To: design office
Subject: kick-off, swivel snap hook for our retractable lifelines

Users of our retractable fall-arrest lifelines need a connector between the cable and the D-ring on their harness. We want one swivel snap hook for several lifeline models, 50,000 a year. It is a mid-priced safety product: cost matters, but after strength and reliable locking.

**Use**
- Users weigh up to 150 kg with tools. They work outdoors in rain and grit, and operate the hook with one gloved hand.
- It must shut and lock by itself, and open only after two deliberate actions. One action alone may move the gate 3 mm at most.
- Neither action may need more than 40 N, pressed at the middle of its grip.
- The clear gate opening must be at least 18 mm.
- The cable must not be twisted, so the hook turns freely without limit.

**Fall indication**
- The hook must show that it has arrested a fall, by a mark at least 3 mm wide that can't be pushed back out of sight.
- A hanging user (1.5 kN) must not set it off. Any pull above 3 kN must.

**Loads**
- Largest arrest force: 6 kN. Breaking strength: at least 23 kN, also after a fall has been indicated.
- Gate: 1 kN on its face and 1.5 kN on its side, without coming open.

**Fit**
- The lifeline ends in a thimbled loop of 5 mm cable. The thimble's eye is 12 mm wide.
- Both ends must seat the 12 mm pins of the EN 362 pull test.
- At most 200 x 80 mm seen from the side, and 450 g.

**Making it**
We are a specialist forge with our own machining, heading and press shops. Our forging dies part on one flat plane. Our press tools can't coin a pattern across a bend.

**Design reasoning**

**What the loads ask for**

Three loads matter. The pull runs from cable to D-ring: 6 kN in a fall and 23 kN to break. The gate sees 1 kN on its face and 1.5 kN on its side. The indicator has to tell a hanging user (150 x 9.81 = 1.47 kN) from a fall. I keep the gate out of the main pull, so it only has to stay shut.

**The bowl and its plate**

The pull runs along the swivel's axis, and the hook's back, beside the bowl, stands about 23 mm to one side of it. At 23 kN that is 530 N m. The section there is 18.7 mm deep: a 12 mm thick rim on the inside, running out into a 6.5 mm plate. Its plastic modulus is roughly 650 mm³, so bending alone needs 530,000 / 650 = 815 MPa. Hardened 42CrMo4 yields at about 900 MPa. A forged aluminium body at about 480 MPa would need 70% more section, all round the bowl.

Making the whole body 12 mm thick would be simpler. But there are roughly 2,500 mm² of thin plate, and 5.5 mm more on it adds 108 g, which breaks the 450 g limit. So the body is a thin plate with a thick rim, and short ribs tie the rim to the outer edge. At 50,000 a year a drop forging pays for its dies. It has one flat parting, 7 degrees of draft and rounded edges. The plate is coined after trimming, because the lock will be guided by it.

**Locking the gate**

A screwed sleeve doesn't lock by itself, so I want a sprung gate blocked by a second sprung lever. The block could sit at the nose, about 54 mm from the gate's pivot, where 1 kN applied at 40 mm gives only 740 N. But the release would then need a linkage back to the hand. I put the lever on the spine, opposite the gate, so that one hand squeezes the lever and pushes the gate.

Gate and lever are folded channels of 1.5 mm C45, 21 mm wide, that straddle the plate. A gate running in a slot would have to split a plate only 6.5 mm thick. Each gate wall carries a leg, and each lever wall a finger. At rest they stand end to end, 0.25 mm apart. The lock's arm about the gate pivot is 20.7 mm, so it carries 1,000 x 40 / 20.7 = 1,930 N. The contact is square to the line through the lever's rivet, so the push goes into that rivet and doesn't turn the lever open.

Edge against edge only works if the edges stay in line. Both walls step inward until they run 0.2 mm from the plate. Even when they wander opposite ways, 1.5 - 2 x 0.2 = 1.1 mm of overlap is left. Squeezing the lever by 21 degrees swings the fingers clear. The gate then opens by 28.5 degrees, its legs passing inside the lever's walls, and leaves 21.3 mm clear at the nose.

For side loads the nose has a 6.5 mm tongue in an 8 mm notch in the gate's tip. The tongue thins toward its edge, so it finds the notch when the gate shuts crooked.

The channels come from progressive dies. Their grip serrations run round the folds, where our dies can't coin, so they are sawn 0.2 mm deep.

**Rivets and springs**

The lever's rivet decides the rivet size. Each wall brings 966 N, 8 mm from the body's thinned seat: 7,730 N mm on a 5.88 mm shank (20 mm³) is 387 MPa. Soft C10C at 300 to 400 MPa could yield at the rated load. Hardened alloy steel would split when its tail is set. Lightly drawn 304 stainless with 450 MPa proof stress can be headed and set, and doesn't rust.

Each spring is one stainless wire with a coil on either side of the body. The gate's is 1.5 mm wire and gives 340 N mm shut and 710 open. The lever's is 1 mm and reaches 190. The gate's is stronger because, if the lever is let go first, the closing gate must push the fingers aside.

**A swivel that records a fall**

The body ends in a 12 mm stem on which the eye turns. A standard retaining ring on that shaft bears on about 9 mm², or 2,500 MPa at 23 kN, so I use a nut on an M10 x 1 thread. The stem's thread relief is 8.5 mm across, 57 mm², which is 405 MPa at 23 kN. The nut tightens against a shoulder, so the end play is set by the parts at 0.4 mm. The hardened stem can't be peened, so a soft cap swaged into a groove in its tip keeps the nut from backing off.

Shear pins are a simple fuse, but pins into the stem would stop the swivel. I put a sleeve between stem and eye and pin the eye to that. Two 2.05 mm shanks have 6.6 mm² together. At a shear strength of 300 to 360 MPa they let go at 2.0 to 2.4 kN, between the two limits. Each lot of pins is shear tested.

The eye then slides back by up to 5 mm and bares the sleeve's red neck. Nothing so far stops someone from pushing it forward again. So the neck ends in a taper of 4 degrees a side, from 13.8 to 14.15 mm, and the eye's 14 mm bore wedges on it. Friction of 0.1 holds up to 5.7 degrees. Under a higher pull a shoulder in the eye meets the sleeve's step, on 51 mm² of hardened steel: 450 MPa at 23 kN.

The eye is a second forging, with a round 7.3 mm bar that passes through the thimble, and 24.3 mm inside width. Its loop blocks the axis from behind, so the 16.5 mm bore is cut through the 14 mm one. The sleeve is turned from bar. Nut, cap, pins and rivets are cold headed. No piece is a catalogue part.

**Putting it together**

Body and eye are proof loaded singly, since a proof load on the finished hook would trip it.

1. The sleeve goes through the eye's loop into the barrel, and both pins are pressed in.
2. The eye goes on the greased stem. The nut goes in through the loop and is held by a flat key while the hook is screwed in to 15 N m. The cap is swaged on.
3. The gate, with its spring inside, goes over the body tilted open, and its tip swings under the lip. Its rivet is set.
4. Lever, spring and second rivet follow.

**Check against the brief**

- Size and mass: met, 176 x 68 mm of 200 x 80 and 397 g of 450 by calculation.
- Opening: met, 21.3 mm for the 18 asked.
- Two actions: met. With the lever at rest the gate lifts 0.6 mm, or 0.85 with pivot play; 3 mm is allowed.
- Shutting and locking by itself: to be tested. I estimate that passing the fingers takes 72% of the gate spring's torque at a friction of 0.45.
- Hand forces: met, 710 / 29.6 = 24 N on the gate and 190 / 18.6 = 10 N on the lever, against 40 N.
- One gloved hand: to be tried; the grips lie about 60 mm apart.
- Free turning: met, with 0.2 mm of play round the stem and no stop.
- Trip force: met by calculation along the swivel's axis, 2.0 to 2.4 kN against 1.5 and 3. Across the eye it is open whether the pins shear.
- Mark: to be tested; I estimate 3.6 to 4.5 mm. Its hold rests on friction of 0.1 or more, so the trip test must include pushing the eye back.
- 6 kN across the eye: missed, since a pull on the eye's crown, 52 mm from the stem's root, yields the root at 900 x 170 / 52 = 2.9 kN.
- 6 kN and 23 kN along the swivel's axis: to be tested. The swivel sections above pass by hand sums. The bowl's isn't shown to, as the pull's own tension adds to 815 of 900 MPa. The eye's crown bends: its 7.3 mm bar yields right through at about 4 x 58 N m / 15.8 mm = 15 kN. Bowl, bar and the nut's 1 mm wall must be worked out to 23 kN, thickened where they fall short, then pull tested. Estimates of the nut's first yield run from 6.4 to over 11 kN.
- 1 kN on the gate's face: to be tested, since the margin is thin. With the load 40 mm from the pivot the lever's rivet starts to yield at about 1.16 kN; right beside the lip, at 46 mm, it does so at just over 1.0 kN. I estimate 1.5 mm of opening at the lip; a test house that allows 1 mm there would fail it. Its limit must be asked for; if it is 1 mm, the rivet and legs must be stiffer.
- 1.5 kN on the gate's side: to be tested.
- Thimble and 12 mm pins: met, a 7.3 mm bar in the thimble's 12 mm eye, and seats of over 12 mm radius for the pins.
- Rain and grit: zinc and stainless throughout; to be tested.
- Cost: not costed; dies and pieces must be priced at 50,000 a year before release.

The size of the 0.25 mm gap at the lock isn't settled either: it keeps the lift small, but leaves little for tolerances. If they use it up, the fingers can't swing back and the gate stays unlocked. Their sum must be worked out, and the gap widened to suit.

The pull across the eye can't stay as it is. A fall that catches the hook lying across the D-ring can pull that way with 6 kN, so the swivel must be strengthened to stand that before release. The model doesn't have this change yet. Bending strength grows with the cube of the diameter, so the stem's root needs at least 12 x (6 / 2.9)^(1/3) = 15.3 mm, before any margin. That is more than the sleeve's 13.8 mm neck, so sleeve, nut and barrel must grow with the stem, and sleeve and nut must still go in through the eye's 24.3 mm loop. To be worked out are these sizes and their mass, the bending at the thread relief and in the nut's thin wall, the strength of the eye itself when pulled across, the bending of the body's thin plate when that pull is square to it, and whether such a pull still shears the pins.

design.py (build123d, millimetres) builds the pieces and their assembly, and ends with product, the parts list, where each made piece names the folder of its shop programs. Its other words: bodies: what moves as one, the first standing still; joins: how the copies of a body hold; joints: a tree, each at 0 in the pose drawn; after: joints that move first; stops: copies that meet at the end of a range; springs: their two ends; order: each copy with the way it comes from, and how far; show: about six seconds of the product at work; stands: false if it is held, hung or bolted down; mounted: what a wall, door or bench holds; set: formed after fitting; carries: the load of its use; yearly: how many are made in a year; spec: the ratings, loads, sizes and flows of such a product; turn: leaves its place by turning.

FILE: design.py
import math
from functools import cache

from build123d import *


# The hook is drawn in XY, with the swivel's axis on X and the collar's face at x = 0.
# An outline is a list of corners, (x, y) or (x, y, radius).
AXIS_HEIGHT = 36.6
GATE_PIVOT, LEVER_PIVOT = (24, 15.6), (56.3, -22.8)
LEVER_LIE = 171.4  # from the lever's pivot toward its tail
GATE_SWING, LEVER_SWING = 28.5, 21
EYE_TURN = 40
DRAFT, EDGE_R = 7, 1.5  # of both forgings
PLATE, RIM, GUARD, SPRING_SEAT = 6.5, 12, 11, 3.5  # the body's thicknesses

# Gate and lock lever, each about its pivot: x along it, y toward its back
SHEET, FOLD_R, CHANNEL = 1.5, 3, 21
BACK_FLAT = CHANNEL / 2 - FOLD_R - SHEET
SIDE_PLAY = 0.2  # the plate guides legs and fingers, and so keeps them in line
STEP_FROM, STEP_ANGLE, STEP_R = -5, 70, 2.25  # the walls step inward; on the lever parallel to its back
STEP_DEPTH = (CHANNEL - PLATE) / 2 - SHEET - SIDE_PLAY
STEP_FLAT = (STEP_DEPTH - (2 * STEP_R + SHEET) * (1 - math.cos(math.radians(STEP_ANGLE)))) / math.sin(math.radians(STEP_ANGLE))
GATE_BACK, LEVER_BACK = 10.6, 13.5
GATE_HEEL, GATE_TIP, LEVER_FRONT, LEVER_TAIL = -4.5, 60.3, -3, 39
# The finger's crown passes 0.25 under the leg's end, square to the line through the lever's rivet: the locked gate leaves the lip by 0.6.
# Under load the steps press leg and finger onto the plate, edge on edge, and the tongue stays in the gate's notch.
LEG = [(23.3, -21.7, 2), (28.3, -20.3, 1.2), (31.4, -16.2, 4)]
FINGER = [(5.3, -17.5, 1.5), (8.4, -16.3, 12), (11.7, -14, 2)]
GATE_WALL = [(GATE_HEEL, 15), (GATE_HEEL, 6), (-7, -9, 1), (8.4, -9, 2), *LEG,
             (26.6, -7.5, 3), (52, -1.5, 10), (59.2, -1.5, 2), (GATE_TIP, 6), (GATE_TIP, 15)]
LEVER_WALL = [(LEVER_FRONT, 15), (LEVER_FRONT, 10.1, 1), (-11, 6, 9), (-10, -5.5, 9), *FINGER,
              (11.3, -2.3, 1.5), (45.5, -4.3, 8), (44.3, 10.5, 3), (LEVER_TAIL, 10.5, 1), (LEVER_TAIL, 15)]
NOTCH_FROM, NOTCH_WIDTH, NOTCH_R = 52.5, 8, 1  # takes the nose's tongue
PIVOT_HOLE, NECK_HOLE = 6, 5
LEG_RIB = {"at": (23.4, -16.1), "angle": -45, "l": 6.5, "w": 3.2, "h": 0.5}  # stiffens the leg; the lever's finger has no room for such a rib
TAIL_DIMPLE = {"at": (39.6, 1.6), "angle": 0, "l": 4.4, "w": 4.4, "h": -1.2}  # set in from the corner
GROOVES, GROOVE_PITCH, GROOVE_WIDTH, GROOVE_DEPTH = 26, 1.25, 0.5, 0.2
GROOVE_RUNOUT = 10  # the serrations are sawn, since the die coins nothing across a fold
GATE_GRIP, LEVER_GRIP = {"from": 14, "wrap": 82}, {"from": 3, "wrap": 62}  # the first groove, and the degrees round each fold

# Springs: two coils round the rivet, a bridge on the body's edge and two tails in the channel's back
# Each coil is wound up by its preload (degrees) in fitting; the gate's is much the stronger, so that it shuts past the fingers even when dry.
COIL_R, COIL_TURNS, COIL_PITCH, SPRING_LEG, SPRING_GAP, WIRE_BEND_R = 5.4, 3.5, 1.55, 16, 0.15, 2.2
TAIL_START, TAIL_KINK, KINK_R = 2, 12, 6
GATE_SPRING = {"wire": 1.5, "back": GATE_BACK, "lean": 0, "preload": 26}  # 340 N mm shut, 710 N mm and 1200 MPa open
LEVER_SPRING = {"wire": 1, "back": LEVER_BACK, "lean": 20, "preload": 54}  # 140 N mm at rest, 190 N mm and 1050 MPa squeezed

# Rivets
RIVET_HEAD, RIVET_HEAD_H = 8.5, 2
SHANK, NECK, SET_HEAD, SET_HEAD_H, RIVET_PLAY = PIVOT_HOLE - 0.12, NECK_HOLE - 0.1, 7.5, 1.8, 0.2  # the hole's plating leaves 0.1 of play at the pivot
RIVET_TOP, RIVET_SHOULDER, RIVET_FOOT = CHANNEL / 2 + RIVET_PLAY, SHEET - CHANNEL / 2, -CHANNEL / 2

# Swivel, along X
BARREL_D, BARREL_FRONT, BARREL_END, BARREL_BORE = 20.5, -0.3, -16.7, 16.5
BARREL_CONE = BARREL_D / 2 * math.tan(math.radians(DRAFT))
EYE_BAR, EYE_R, EYE_CENTRE, EYE_SHOULDER, EYE_SLOPE = 7.3, 15.8, -36.2, -12.8, 41
PIN_X, PIN_HOLE = -12, 2.5
CAP_D, CAP_RIM, CAP_H = 10.8, 1.2, 2.7  # the dome in the eye: it is swaged onto the stem's tip, and keeps the nut from unscrewing
# A fall shears both pins. The barrel moves by up to TRIP, wedges for good on the sleeve's barb and bares its red neck.
# The load then goes from the barrel through the sleeve's barb and step, nut and thread, all of hardened steel.
BARREL_NECK, BARREL_SHOULDER, TRIP = 14, -3.8, 5
STEM_D, STEM_SHOULDER, STEM_ROOT_R = 12, -5.5, 0.8
THREAD, THREAD_PITCH, RELIEF_D, RELIEF = 10, 1, 8.5, 1.5  # ISO M10 x 1
NUT_D, NUT_SEAT, NUT_EDGE, NUT_ROOT_R = 16.2, -14.1, 0.2, 0.4  # its flange covers the sleeve's end, and its shank lengthens the stem's journal
NUT_END, NUT_SLOT, NUT_SLOT_DEPTH = BARREL_END, 2, 1  # a flat key, laid through the eye, holds it while the hook is screwed in with 15 N m
TIP_D, TIP_END, TIP_GROOVE_D, THREAD_LEAD = 5, -19.1, 3.8, 0.6
STEM_GROOVES = [(STEM_SHOULDER - RELIEF / 2, RELIEF_D), (NUT_END - RELIEF / 2, TIP_GROOVE_D)]  # the thread's relief and the cap's hold
SLEEVE_FRONT, SLEEVE_END, SLEEVE_PLAY, SLEEVE_EDGE, SLEEVE_CHAMFER = -0.8, -14, 0.2, 0.2, 0.3
SLEEVE_BORE, SLEEVE_NECK, SLEEVE_D = STEM_D + SLEEVE_PLAY, BARREL_NECK - SLEEVE_PLAY, BARREL_BORE - SLEEVE_PLAY
SLEEVE_STEP = BARREL_SHOULDER - TRIP
BARB_D, BARB_RAMP = BARREL_NECK + 0.15, 2.5  # a self-locking taper at the neck's root, left unpainted
PIN_HEAD, PIN_LENGTH, PIN_EDGE = 2.55, 3.4, 0.2  # its knurled head is pressed in until it seats on the sleeve
PIN_D, SLEEVE_HOLE = 2.05, 2.1  # the two shanks shear at 2.0 to 2.4 kN


def about(pivot, angle, corners):
    """Corners that are given about a pivot, turned by an angle."""
    c, s = math.cos(math.radians(angle)), math.sin(math.radians(angle))
    return [(pivot[0] + x * c - y * s, pivot[1] + x * s + y * c, *r) for x, y, *r in corners]


def bridge(spring):
    """Where a spring's bridge lies, about its pivot."""
    return about((0, 0), spring["lean"], [(SPRING_LEG, -COIL_R)])[0]


# Hook body
RIM_R, BLEND_R = 4, 1.3
COLLAR = 3.7
LIP = GATE_PIVOT[1] + GATE_BACK  # the closing stop
GATE_SEAT_Y = GATE_PIVOT[1] + bridge(GATE_SPRING)[1] - GATE_SPRING["wire"] / 2
LEVER_SEAT_Y = bridge(LEVER_SPRING)[1] - LEVER_SPRING["wire"] / 2
BOWL = [(102.5, 14.5, 15), (106, -2.5, 13), (90, -20, 19)]  # like the eye, it seats the 12 mm test pin of EN 362
BACK = [(87.5, -34.5, 52), (112, -22.5, 39), (123, 3, 23), (106, 29.5, 35)]
LIP_END = [(69.8, 31.1, 2.4), (69.8, LIP, 2.2)]
HEEL, THROAT = (87.5, 17.7), (50.7, 4.7)
SPINE = [*about(LEVER_PIVOT, LEVER_LIE - LEVER_SWING, [(42.4, LEVER_BACK - SHEET, 1), (29, LEVER_BACK - SHEET, 10)]),
         *about(LEVER_PIVOT, LEVER_LIE, [(12, LEVER_SEAT_Y, 2.5), (9.2, 8.2, 3)]), (52.8, -33.9, 10)]  # the lever's stop and spring seat
GATE_STOP = about(GATE_PIVOT, -GATE_SWING, [(24.5, GATE_BACK - SHEET, 2), (18.5, GATE_BACK - SHEET, 2)])
LUG = [(43.2, GATE_SEAT_Y, 1.5), (36, GATE_SEAT_Y, 1.5), (35.5, 17.5, 3), (26.5, 23.4, 8)]  # the gate's, with a notch for the spring's bridge
TONGUE = [(78.3, LIP, 1), (78.8, 21.5, 3), (85.5, 20.3, 2)]  # takes the gate's side load
TAPER_FROM, TAPER_LENGTH, TAPER_ANGLE = (77, LIP - SHEET), 15, 20  # the tongue thins toward its edge, to lead the gate's notch on
OUTLINE = [(1, 12, 3), (1, -10, 5), (6, -19.5, 30), (14, -30, 2), *SPINE, *BACK, *LIP_END, *TONGUE, (*HEEL, 4), *BOWL,
           (*THROAT, 2.5), *GATE_STOP, *LUG, (10.5, 24.6, 14)]
NOSE = [*LIP_END, (85.8, LIP, 1), (85.8, 17.8, 3.5), (94.5, 20, 3), (91, 30.2, 2.5)]
BAND = [(*THROAT, 5), (58, -30, 8), (87, -33, 45), (110.5, -21.5, 33), (121.5, 3, 21), (104.5, 26.5, 17), (89, 28, 4.5), (*HEEL, 4.5), *BOWL]
RIM_FOOT = [(50, -3.3, 3), (84, -25.3, 24), (107, -18, 24), (117.5, 0, 20), (110, 19, 15), (92.5, 24.3, 2), (89.5, 29, 2), (70, 29, 3), (50, 15, 3)]
RIM_RIBS = [(91.3, -23.3, -90, 5), (109, -14, -42, 4.8), (115.2, -1.5, -3, 4.6), (112.6, 11.4, 30, 3.8), (105.2, 20, 55, 3.8)]  # x, y, direction, width
RIM_FADE, RIM_FADE_ANGLE, SPINE_LIE = (76, -11.5), 14.5, -32  # where the rim starts to sink into the plate
PANEL, PANEL_DEPTH = [(18.5, 4.8, 2), (18.2, -4, 10), (15.8, -12, 2), (29.5, -12.6, 8), (47.5, -3.2, 2), (40, 4.8, 3)], 0.6
SPRING_SEATS = [about(GATE_PIVOT, 0, [(-7, -7.2, 6.5), (30, -7.2, 3), (30, 15, 3), (-7, 15, 3)]),
                about(LEVER_PIVOT, LEVER_LIE, [(-7.2, -7.4, 6.5), (12, -7.4, 3), (26, 2.5, 3), (26, 18, 3), (4, 18, 3), (-7.2, 5, 6.5)])]  # room for the coils
HEEL_GUARD, HEEL_GUARD_WIDTH = [(13.6, 15.8), (13.6, 20.6)], 4.8
LEVER_GUARD, LEVER_GUARD_WIDTH = [(68.8, -21.6), (66.9, -29.9), (59.3, -34.5)], 3.8  # its lower end is the lever's rest
BEADS, BEAD_WIDTH, BEAD_H = [[(73.4, -26.1), (86, -25.5)], [(73.4, -31.5), (86, -30.7)]], 1.7, 0.6

BASE = (Align.CENTER, Align.CENTER, Align.MIN)


def region(corners):
    """The face inside an outline."""
    with BuildSketch(mode=Mode.PRIVATE) as sketch:
        with BuildLine():
            FilletPolyline([c[:2] for c in corners], radius=[c[2] if len(c) > 2 else 0 for c in corners], close=True)
        make_face()
    return upward(sketch.face())


def upward(face):
    return face if face.normal_at().Z > 0 else -face


def slot(path, width):
    with BuildSketch(mode=Mode.PRIVATE) as sketch:
        SlotArc(path, width)
    return upward(sketch.face())


def pad(face, height, radius, angle=DRAFT):
    """A forged pad on the parting plane, with draft and a rounded top edge."""
    with BuildPart(mode=Mode.PRIVATE) as part:
        extrude(face, height)
        draft(part.faces().filter_by(Plane.XY, reverse=True), Plane.XY, angle)
        fillet(part.edges().group_by(Axis.Z)[-1], radius)
    return part.part


def turned(corners):
    """A round piece about X, from corners (x, radius)."""
    return Solid.revolve(region(corners), 360, Axis.X)


def rim():
    """Half of the bowl's rim with its ribs: a relief, trimmed to the rounded band, that sinks away along the spine."""
    with BuildSketch(mode=Mode.PRIVATE) as foot:
        add(region(RIM_FOOT))
        for x, y, direction, width in RIM_RIBS:
            with Locations(Location((x, y), direction) * Pos(X=4)):
                SlotOverall(16, width)
        offset(amount=2)
        offset(amount=-2)
    with BuildPart(mode=Mode.PRIVATE) as part:
        Box(300, 150, PLATE / 2, align=BASE)
        add(Pos(Z=PLATE / 2) * pad(upward(foot.face()), (RIM - PLATE) / 2, BLEND_R, 2 * DRAFT))
        fillet(part.faces().sort_by(SortBy.AREA)[-2].inner_wires()[0].edges(), BLEND_R)
        add(pad(region(BAND), RIM / 2 + 0.05, RIM_R), mode=Mode.INTERSECT)
        split(bisect_by=Plane(Location((*RIM_FADE, RIM / 2), SPINE_LIE) * Rot(Y=-RIM_FADE_ANGLE)), keep=Keep.BOTTOM)
    return part.part


def pocket(corners, depth, radius, angle):
    """What a die sinks into the plate's face."""
    return Pos(Z=PLATE / 2) * Rot(X=180) * pad(upward(Rot(X=180) * region(corners)), depth, radius, angle)


@cache
def hook_forging():
    """The forged body up to the collar's face, without stem and holes."""
    with BuildPart(mode=Mode.PRIVATE) as part:
        add(pad(region(OUTLINE), PLATE / 2, EDGE_R))
        add(pocket(PANEL, PANEL_DEPTH, 1, 45), mode=Mode.SUBTRACT)
        fillet(part.faces().sort_by(Axis.Z)[-1].inner_wires()[0].edges(), 0.8)
        add(pad(slot(Edge.make_line(*HEEL_GUARD), HEEL_GUARD_WIDTH), GUARD / 2, 1.8))
        fillet(part.edges(Select.NEW), EDGE_R)
        with Locations(Location((*TAPER_FROM, PLATE / 2), (TAPER_ANGLE, 0, 0))):
            Box(TAPER_LENGTH, TAPER_LENGTH, PLATE, align=(Align.MIN, Align.MAX, Align.MIN), mode=Mode.SUBTRACT)
        for ends in BEADS:
            add(Pos(Z=PLATE / 2 - BEAD_H) * pad(slot(Edge.make_line(*ends), BEAD_WIDTH), 2 * BEAD_H, BEAD_H))
        add(rim())
        add(pad(region(NOSE), RIM / 2, EDGE_R))
        add(pad(slot(Edge.make_three_point_arc(*LEVER_GUARD), LEVER_GUARD_WIDTH), GUARD / 2, BLEND_R))
        for seat in SPRING_SEATS:
            add(pocket(seat, (PLATE - SPRING_SEAT) / 2, 0.8, 2 * DRAFT), mode=Mode.SUBTRACT)
        mirror(about=Plane.XY)
        add(turned([(0, 0), (0, BARREL_D / 2), (COLLAR, BARREL_D / 2, EDGE_R), (COLLAR + BARREL_CONE, 0)]))
    return part.part


def dome(diameter, height):
    """A cap of a sphere, on z = 0."""
    radius = (diameter**2 / 4 + height**2) / (2 * height)
    with BuildPart(mode=Mode.PRIVATE) as part:
        with Locations((0, 0, height - radius)):
            Sphere(radius)
        split(bisect_by=Plane.XY)
    return part.part


def stem():
    with BuildPart(mode=Mode.PRIVATE) as part:
        add(turned([(1, 0), (1, STEM_D / 2 + 1), (0, STEM_D / 2 + 1), (0, STEM_D / 2, STEM_ROOT_R), (STEM_SHOULDER, STEM_D / 2),
                    (STEM_SHOULDER, THREAD / 2), (NUT_END + THREAD_LEAD, THREAD / 2), (NUT_END, THREAD / 2 - THREAD_LEAD),
                    (NUT_END, TIP_D / 2), (TIP_END, TIP_D / 2), (TIP_END, 0)]))
        for x, diameter in STEM_GROOVES:
            with Locations(Plane.YZ.offset(x)):
                Torus(diameter / 2 + RELIEF / 2, RELIEF / 2, mode=Mode.SUBTRACT)
    return part.part


def make_hook_body():
    with BuildPart() as part:
        add(hook_forging())
        add(stem())
        with Locations(GATE_PIVOT, LEVER_PIVOT):
            Hole(PIVOT_HOLE / 2)
    return part.part


def eye_forging():
    """The loop and its solid barrel, up to the barrel's front."""
    outer, inner = EYE_R + EYE_BAR / 2, EYE_R - EYE_BAR / 2
    tip = EYE_SHOULDER + outer / math.tan(math.radians(EYE_SLOPE))
    with BuildPart(mode=Mode.PRIVATE) as barrel:
        add(turned([(BARREL_END - 2, 0), (BARREL_END - 2, BARREL_D / 2), (BARREL_FRONT, BARREL_D / 2), (BARREL_FRONT, 0)]))
        with BuildSketch(Plane.XZ):  # the end inside the loop has draft from the parting
            add(region([(BARREL_END - BARREL_CONE / 2, 0, 10), (BARREL_END + 1.5 * BARREL_CONE, BARREL_D), (0, BARREL_D),
                        (0, -BARREL_D), (BARREL_END + 1.5 * BARREL_CONE, -BARREL_D)]))
        extrude(amount=BARREL_D, both=True, mode=Mode.INTERSECT)
        fillet(barrel.edges(Select.NEW), EDGE_R)
    with BuildPart(mode=Mode.PRIVATE) as part:
        with BuildSketch():
            for r, corners in ((outer, [(EYE_SHOULDER, outer, 8), (tip, 0, 4), (EYE_SHOULDER, -outer, 8)]),
                               (inner, [(BARREL_END, inner, 3), (BARREL_END, -inner, 3)])):
                end = Pos(EYE_CENTRE) * Face(Wire.make_circle(r))
                add(end + region([(EYE_CENTRE, -r), (EYE_CENTRE, r), *corners]), mode=Mode.ADD if r == outer else Mode.SUBTRACT)
        extrude(amount=EYE_BAR / 2, both=True)
        fillet(part.faces().filter_by(Plane.XY).edges(), EYE_BAR / 2 - 0.05)
        split(bisect_by=Plane.YZ.offset(BARREL_FRONT - 0.5), keep=Keep.BOTTOM)
        add(barrel.part)
        fillet(part.edges(Select.NEW), 2)
    return part.part


def make_swivel_eye():
    with BuildPart() as part:
        add(eye_forging())
        add(turned([(0, 0), (0, BARREL_NECK / 2), (BARREL_SHOULDER, BARREL_NECK / 2), (BARREL_SHOULDER, BARREL_BORE / 2),
                    (BARREL_END - 3, BARREL_BORE / 2), (BARREL_END - 3, 0)]), mode=Mode.SUBTRACT)
        with Locations((PIN_X, 0)):
            Hole(PIN_HOLE / 2)
    return part.part


def make_indicator_sleeve():
    with BuildPart() as part:
        add(turned([(SLEEVE_FRONT, SLEEVE_BORE / 2), (SLEEVE_FRONT, SLEEVE_NECK / 2), (SLEEVE_STEP + BARB_RAMP, SLEEVE_NECK / 2),
                    (SLEEVE_STEP, BARB_D / 2), (SLEEVE_STEP, SLEEVE_D / 2), (SLEEVE_END, SLEEVE_D / 2, SLEEVE_EDGE),
                    (SLEEVE_END, SLEEVE_BORE / 2 + SLEEVE_CHAMFER), (SLEEVE_END + SLEEVE_CHAMFER, SLEEVE_BORE / 2)]))
        with Locations((PIN_X, 0)):
            Hole(SLEEVE_HOLE / 2)
    return part.part


def make_stem_nut():
    with BuildPart() as part:
        add(turned([(STEM_SHOULDER, THREAD / 2), (STEM_SHOULDER, STEM_D / 2), (NUT_SEAT, STEM_D / 2, NUT_ROOT_R), (NUT_SEAT, NUT_D / 2, NUT_EDGE),
                    (NUT_END, NUT_D / 2, NUT_EDGE), (NUT_END, THREAD / 2)]))
        with BuildSketch(Plane.YZ.offset(NUT_END)):
            Rectangle(2 * NUT_D, NUT_SLOT)
        extrude(amount=NUT_SLOT_DEPTH, mode=Mode.SUBTRACT)
    return part.part


def make_lock_cap(rim=CAP_D, bore=TIP_D):
    """rim, bore: its diameters, which are larger until jaws have closed it into the groove of the stem's tip."""
    with BuildPart() as part:
        Cylinder(rim / 2, CAP_RIM, align=BASE)
        add(Pos(Z=CAP_RIM) * dome(CAP_D, CAP_H - CAP_RIM))
        Hole(bore / 2)
        if bore == TIP_D:
            with Locations((0, 0, RELIEF / 2)):
                Torus(TIP_GROOVE_D / 2 + RELIEF / 2, RELIEF / 2)
    return part.part


def make_shear_pin():
    """The shear plane, between head and shank, lies at z = 0."""
    with BuildPart() as part:
        Cylinder(PIN_D / 2, PIN_LENGTH)
        Cylinder(PIN_HEAD / 2, PIN_LENGTH / 2, align=BASE)
        chamfer([part.edges().sort_by(Axis.Z)[end] for end in (0, -1)], PIN_EDGE)
    return part.part


def make_rivet(end=None):
    """end: the tail beyond the far wall, if it is not yet set."""
    with BuildPart() as part:
        add(Pos(Z=RIVET_TOP) * dome(RIVET_HEAD, RIVET_HEAD_H))
        for diameter, bottom in ((SHANK, RIVET_SHOULDER), (NECK, RIVET_FOOT)):
            with Locations((0, 0, bottom)):
                Cylinder(diameter / 2, RIVET_TOP - bottom, align=BASE)
        add(Location((0, 0, RIVET_FOOT), (180, 0, 0)) * (end or dome(SET_HEAD, SET_HEAD_H)))
    return part.part


def emboss(form, level):
    """The metal that a pressed form adds to a wall whose outside lies at level, and the hollow behind it."""
    h = abs(form["h"])
    with BuildSketch(mode=Mode.PRIVATE) as foot:
        SlotOverall(form["l"] + 2 * h, form["w"] + 2 * h)
    bump = Solid.extrude_taper(upward(foot.face()), (0, 0, h), 45)
    place = Location((*form["at"], level - SHEET / 2), form["angle"]) * Rot(X=0 if form["h"] > 0 else 180)
    return place * Pos(Z=SHEET / 2) * bump, place * Pos(Z=-SHEET / 2) * bump

def groove(back, wrap):
    """Half of a serration, seen along the channel."""
    with BuildSketch(mode=Mode.PRIVATE) as sketch:
        with BuildLine():
            floor = Line((0, back - GROOVE_DEPTH), (BACK_FLAT, back - GROOVE_DEPTH))
            fold = JernArc(floor @ 1, floor % 1, FOLD_R + SHEET - GROOVE_DEPTH, -wrap)
            runout = JernArc(fold @ 1, fold % 1, GROOVE_RUNOUT, 20)
            Polyline(runout @ 1, (CHANNEL, back + 1), (0, back + 1), floor @ 0)
        make_face()
    return sketch.face()

def channel(wall, back, grip, form):
    """A folded channel with stepped walls: its outer skin, trimmed to the wall's outline and thickened inward."""
    with BuildLine(mode=Mode.PRIVATE) as section:
        top = Line((0, back), (BACK_FLAT, back))
        fold = JernArc(top @ 1, top % 1, FOLD_R + SHEET, -90)
        side = Line(fold @ 1, (CHANNEL / 2, STEP_FROM))
        inward = JernArc(side @ 1, side % 1, STEP_R + SHEET, -STEP_ANGLE)
        slope = PolarLine(inward @ 1, STEP_FLAT, direction=inward % 1)
        onward = JernArc(slope @ 1, slope % 1, STEP_R, STEP_ANGLE)
        PolarLine(onward @ 1, 15, -90)
    skin = Shell.extrude(Plane.ZY.offset(20) * section.wire(), (100, 0, 0))
    skin = Shell((skin & Solid.extrude(Pos(Z=-1) * region(wall), (0, 0, CHANNEL))).faces())
    with BuildPart(mode=Mode.PRIVATE) as part:
        add(Solid.thicken(skin, -SHEET * skin.faces().sort_by(Axis.Y)[-1].normal_at().Y))
        raised, hollow = emboss(form, CHANNEL / 2 if form["at"][1] > STEP_FROM else (onward @ 1).X)
        add(raised)
        add(hollow, mode=Mode.SUBTRACT)
        serrations = [Plane.ZY.offset(-grip["from"] - i * GROOVE_PITCH) * groove(back, grip["wrap"]) for i in range(GROOVES)]
        extrude(serrations, GROOVE_WIDTH / 2, both=True, mode=Mode.SUBTRACT)
        mirror(about=Plane.XY)
        Hole(NECK_HOLE / 2)
        Cylinder(PIVOT_HOLE / 2, CHANNEL, align=BASE, mode=Mode.SUBTRACT)
    return part.part


def make_gate():
    with BuildPart() as part:
        add(channel(GATE_WALL, GATE_BACK, GATE_GRIP, LEG_RIB))
        with BuildSketch(Plane.XZ):
            with Locations((GATE_TIP, 0)):
                RectangleRounded(2 * (GATE_TIP - NOTCH_FROM), NOTCH_WIDTH, NOTCH_R)
        extrude(amount=-GATE_BACK, mode=Mode.SUBTRACT)
    return part.part


def make_lock_lever():
    return channel(LEVER_WALL, LEVER_BACK, LEVER_GRIP, TAIL_DIMPLE)


def winding(spring):
    """A spring as fitted: the direction of its tails, the degrees in each coil, and the z at which a coil starts and ends."""
    reach = spring["back"] - SHEET - spring["wire"] / 2
    tail = math.degrees(math.asin(reach / math.hypot(SPRING_LEG, COIL_R)) - math.atan2(COIL_R, SPRING_LEG))
    wrap = COIL_TURNS * 360 + spring["lean"] - tail
    inner = SPRING_SEAT / 2 + SPRING_GAP + spring["wire"] / 2
    return tail, wrap, inner, inner + COIL_PITCH * wrap / 360


def wire_path(spring):
    """Half of a spring, from the middle of its bridge to the tip of a tail."""
    tail, wrap, inner, outer = winding(spring)
    coil = Location((0, 0, inner), spring["lean"] - 90) * Edge.make_helix(COIL_PITCH, outer - inner, COIL_R, lefthand=True)
    middle, lead, kink = Vector(bridge(spring)), coil @ 0 - coil % 0, coil @ 1 + (coil % 1) * TAIL_START
    rest = SPRING_LEG - TAIL_START
    tip = kink + Vector(rest, 0, -rest * math.tan(math.radians(TAIL_KINK))).rotate(Axis.Z, tail)
    with BuildLine(mode=Mode.PRIVATE) as path:
        FilletPolyline(middle, middle + (0, 0, lead.Z), lead, coil @ 0, radius=[WIRE_BEND_R, 2 * KINK_R])
        add(coil)
        FilletPolyline(coil @ 1, kink, tip, radius=KINK_R)
    return path.wire()


def torsion_spring(spring):
    half = wire_path(spring)
    path = Wire([*half.edges(), *half.mirror(Plane.XY).edges()])
    return Solid.sweep(Face(Wire.make_circle(spring["wire"] / 2, Plane(path @ 0, z_dir=path % 0))), path, is_frenet=True)


def make_gate_spring():
    return torsion_spring(GATE_SPRING)


def make_lever_spring():
    return torsion_spring(LEVER_SPRING)


HOOK = Location((0, 0, AXIS_HEIGHT), (90, 0, 0))
GATE, LEVER, EYE = HOOK * Pos(GATE_PIVOT), HOOK * Location(LEVER_PIVOT, LEVER_LIE), HOOK * Rot(X=EYE_TURN)
PINS = [EYE * Rot(X=side) * Pos(PIN_X, 0, SLEEVE_D / 2) for side in (0, 180)]

if __name__ == "__main__":
    rivet, shear_pin = make_rivet(), make_shear_pin()
    assembly = Compound(children=[
        HOOK * make_hook_body(),  # Hook body-1
        EYE * make_swivel_eye(),  # Swivel eye-1
        EYE * make_indicator_sleeve(),  # Indicator sleeve-1
        HOOK * make_stem_nut(),  # Stem nut-1
        HOOK * Location((NUT_END, 0, 0), (0, -90, 0)) * make_lock_cap(),  # Lock cap-1
        *[place * shear_pin for place in PINS],  # Shear pin
        GATE * make_gate(),  # Gate-1
        GATE * make_gate_spring(),  # Gate spring-1
        LEVER * make_lock_lever(),  # Lock lever-1
        LEVER * make_lever_spring(),  # Lever spring-1
        *[place * rivet for place in (GATE, LEVER)],  # Rivet
    ])


def at(place, *point):
    return list((place * Pos(*point)).position)


def way(place, *move):
    return list((place * Pos(*move)).position - place.position)


def spring_ends(copy, spring, place, body):
    return {"copy": copy, "from": ["hook", at(place, *bridge(spring))], "to": [body, at(place, *wire_path(spring) @ 1)]}


BOWL_SEAT = at(HOOK, 104.8, 0)
FORGED = {"material": "alloy steel 42CrMo4", "finish": "zinc steel"}
STAMPED = {"material": "steel C45", "finish": "zinc steel"}
HEADED = {"material": "cold-heading steel C10C", "finish": "blackened steel"}  # zinc, passivated black
WOUND = {"material": "stainless spring steel 301", "finish": "stainless steel", "flexible": True}  # also stress relieved after winding
product = {
    "name": "Double-locking swivel snap hook",
    "yearly": 50000,
    "pieces": {
        "Hook body": {"folder": "hook_body", **FORGED,  # its plate is also coined to thickness after trimming
                      "threads": [{"male": True, "d": THREAD, "pitch": THREAD_PITCH, "from": [STEM_SHOULDER - RELIEF, 0, 0], "to": [NUT_END, 0, 0]}]},
        "Swivel eye": {"folder": "swivel_eye", **FORGED},
        "Indicator sleeve": {"folder": "indicator_sleeve", "material": "alloy steel 42CrMo4", "finish": "red paint"},  # zinc, and only its neck painted
        "Stem nut": {"folder": "stem_nut", "material": "alloy steel 42CrMo4", "finish": "blackened steel",  # black zinc flake
                     "threads": [{"male": False, "d": THREAD, "pitch": THREAD_PITCH, "from": [STEM_SHOULDER, 0, 0], "to": [NUT_END, 0, 0]}]},
        "Lock cap": {"folder": "lock_cap", **HEADED, "set": True},
        "Shear pin": {"folder": "shear_pin", **HEADED},
        "Gate": {"folder": "gate", **STAMPED},
        "Lock lever": {"folder": "lock_lever", **STAMPED},
        "Gate spring": {"folder": "gate_spring", **WOUND},
        "Lever spring": {"folder": "lever_spring", **WOUND},
        "Rivet": {"folder": "rivet", "material": "stainless steel 304", "finish": "stainless steel", "set": True},
    },
    # Eye and sleeve are one body until a fall shears the pins; the eye's single slide by TRIP is then no joint
    "bodies": {"hook": ["Hook body-1", "Stem nut-1", "Lock cap-1"], "eye": ["Swivel eye-1", "Indicator sleeve-1", "Shear pin-1", "Shear pin-2"],
               "gate": ["Gate-1", "Rivet-1"], "lever": ["Lock lever-1", "Rivet-2"]},
    "joins": [["Lock cap-1", "Hook body-1", "stake"], ["Rivet-1", "Gate-1", "stake"], ["Rivet-2", "Lock lever-1", "stake"],
              ["Shear pin-1", "Swivel eye-1", "press"], ["Shear pin-2", "Swivel eye-1", "press"]],
    "joints": [
        {"name": "swivel", "type": "hinge", "on": "hook", "moves": "eye", "at": at(HOOK, NUT_SEAT), "axis": [1, 0, 0]},
        {"name": "lock", "type": "hinge", "on": "hook", "moves": "lever", "at": at(LEVER), "axis": [0, 1, 0], "range": [0, LEVER_SWING]},
        {"name": "gate", "type": "hinge", "on": "hook", "moves": "gate", "at": at(GATE), "axis": [0, 1, 0], "range": [0, GATE_SWING],
         "after": {"lock": LEVER_SWING}},
    ],
    "stops": [{"joint": joint, "at": angle, "between": [copy, "Hook body-1"]}
              for joint, copy, swing in (("lock", "Lock lever-1", LEVER_SWING), ("gate", "Gate-1", GATE_SWING)) for angle in (0, swing)],
    # Each spring bears on the body with its bridge and in the channel with both tails, of which one is named
    "springs": [spring_ends("Gate spring-1", GATE_SPRING, GATE, "gate"), spring_ends("Lever spring-1", LEVER_SPRING, LEVER, "lever")],
    "order": [
        {"put": ["Hook body-1"]},
        {"group": "eye", "steps": [{"put": ["Swivel eye-1"]}, {"put": ["Indicator sleeve-1"], "path": [[-20, 0, 0], way(EYE, 0, 0, 25)]},
                                   *[{"put": [f"Shear pin-{n}"], "from": way(place, 0, 0, 1), "travel": 6} for n, place in enumerate(PINS, 1)]]},
        {"put": ["@eye"], "from": [-1, 0, 0], "travel": 25},
        {"put": ["Stem nut-1"], "path": [[-16, 0, 0], way(EYE, 0, 0, 25)]},
        {"put": ["Lock cap-1"], "path": [[-5, 0, 0], way(EYE, 0, 0, 25)]},
        {"group": "gate", "steps": [{"put": ["Gate-1"]}, {"put": ["Gate spring-1"], "from": [-1, 0, 0], "travel": 30}]},
        {"put": ["@gate"], "turn": {"at": at(GATE), "axis": [0, 1, 0], "angle": GATE_SWING - 1}, "path": [[1, 0, 20], [-13.5, 0, 9], [0, 0, 35]]},
        {"put": ["Rivet-1"], "from": [0, -1, 0], "travel": 25},
        {"group": "lever", "steps": [{"put": ["Lock lever-1"]}, {"put": ["Lever spring-1"], "from": way(LEVER, -1), "travel": 30}]},
        {"put": ["@lever"], "from": way(LEVER, 0.3, 1), "travel": 40},
        {"put": ["Rivet-2"], "from": [0, -1, 0], "travel": 25},
    ],
    "show": [{"move": {"lock": LEVER_SWING}, "seconds": 0.8}, {"move": {"gate": GATE_SWING}, "seconds": 1.2},
             {"move": {"gate": 0}, "seconds": 1}, {"move": {"lock": 0}, "seconds": 0.6}, {"move": {"swivel": 360}, "seconds": 2.4}],
    "stands": False,
    "mounted": ["Swivel eye-1"],  # it hangs freely on the lifeline's thimble
    "carries": [{"on": ["Hook body-1"], "newtons": 6000, "way": [1, 0, 0], "at": BOWL_SEAT}],  # the largest arrest force in use
    "spec": {"size": [176, None, 68],
             "loads": [{"on": "Hook body-1", "newtons": 23000, "way": [1, 0, 0], "at": BOWL_SEAT},  # breaking strength, with the indicator tripped
                       {"on": "Gate-1", "newtons": 1000, "way": [0, 0, -1], "at": at(GATE, 40, GATE_BACK)},
                       {"on": "Gate-1", "newtons": 1500, "way": [0, 1, 0], "at": at(GATE, 30, 3, CHANNEL / 2)}]},
}
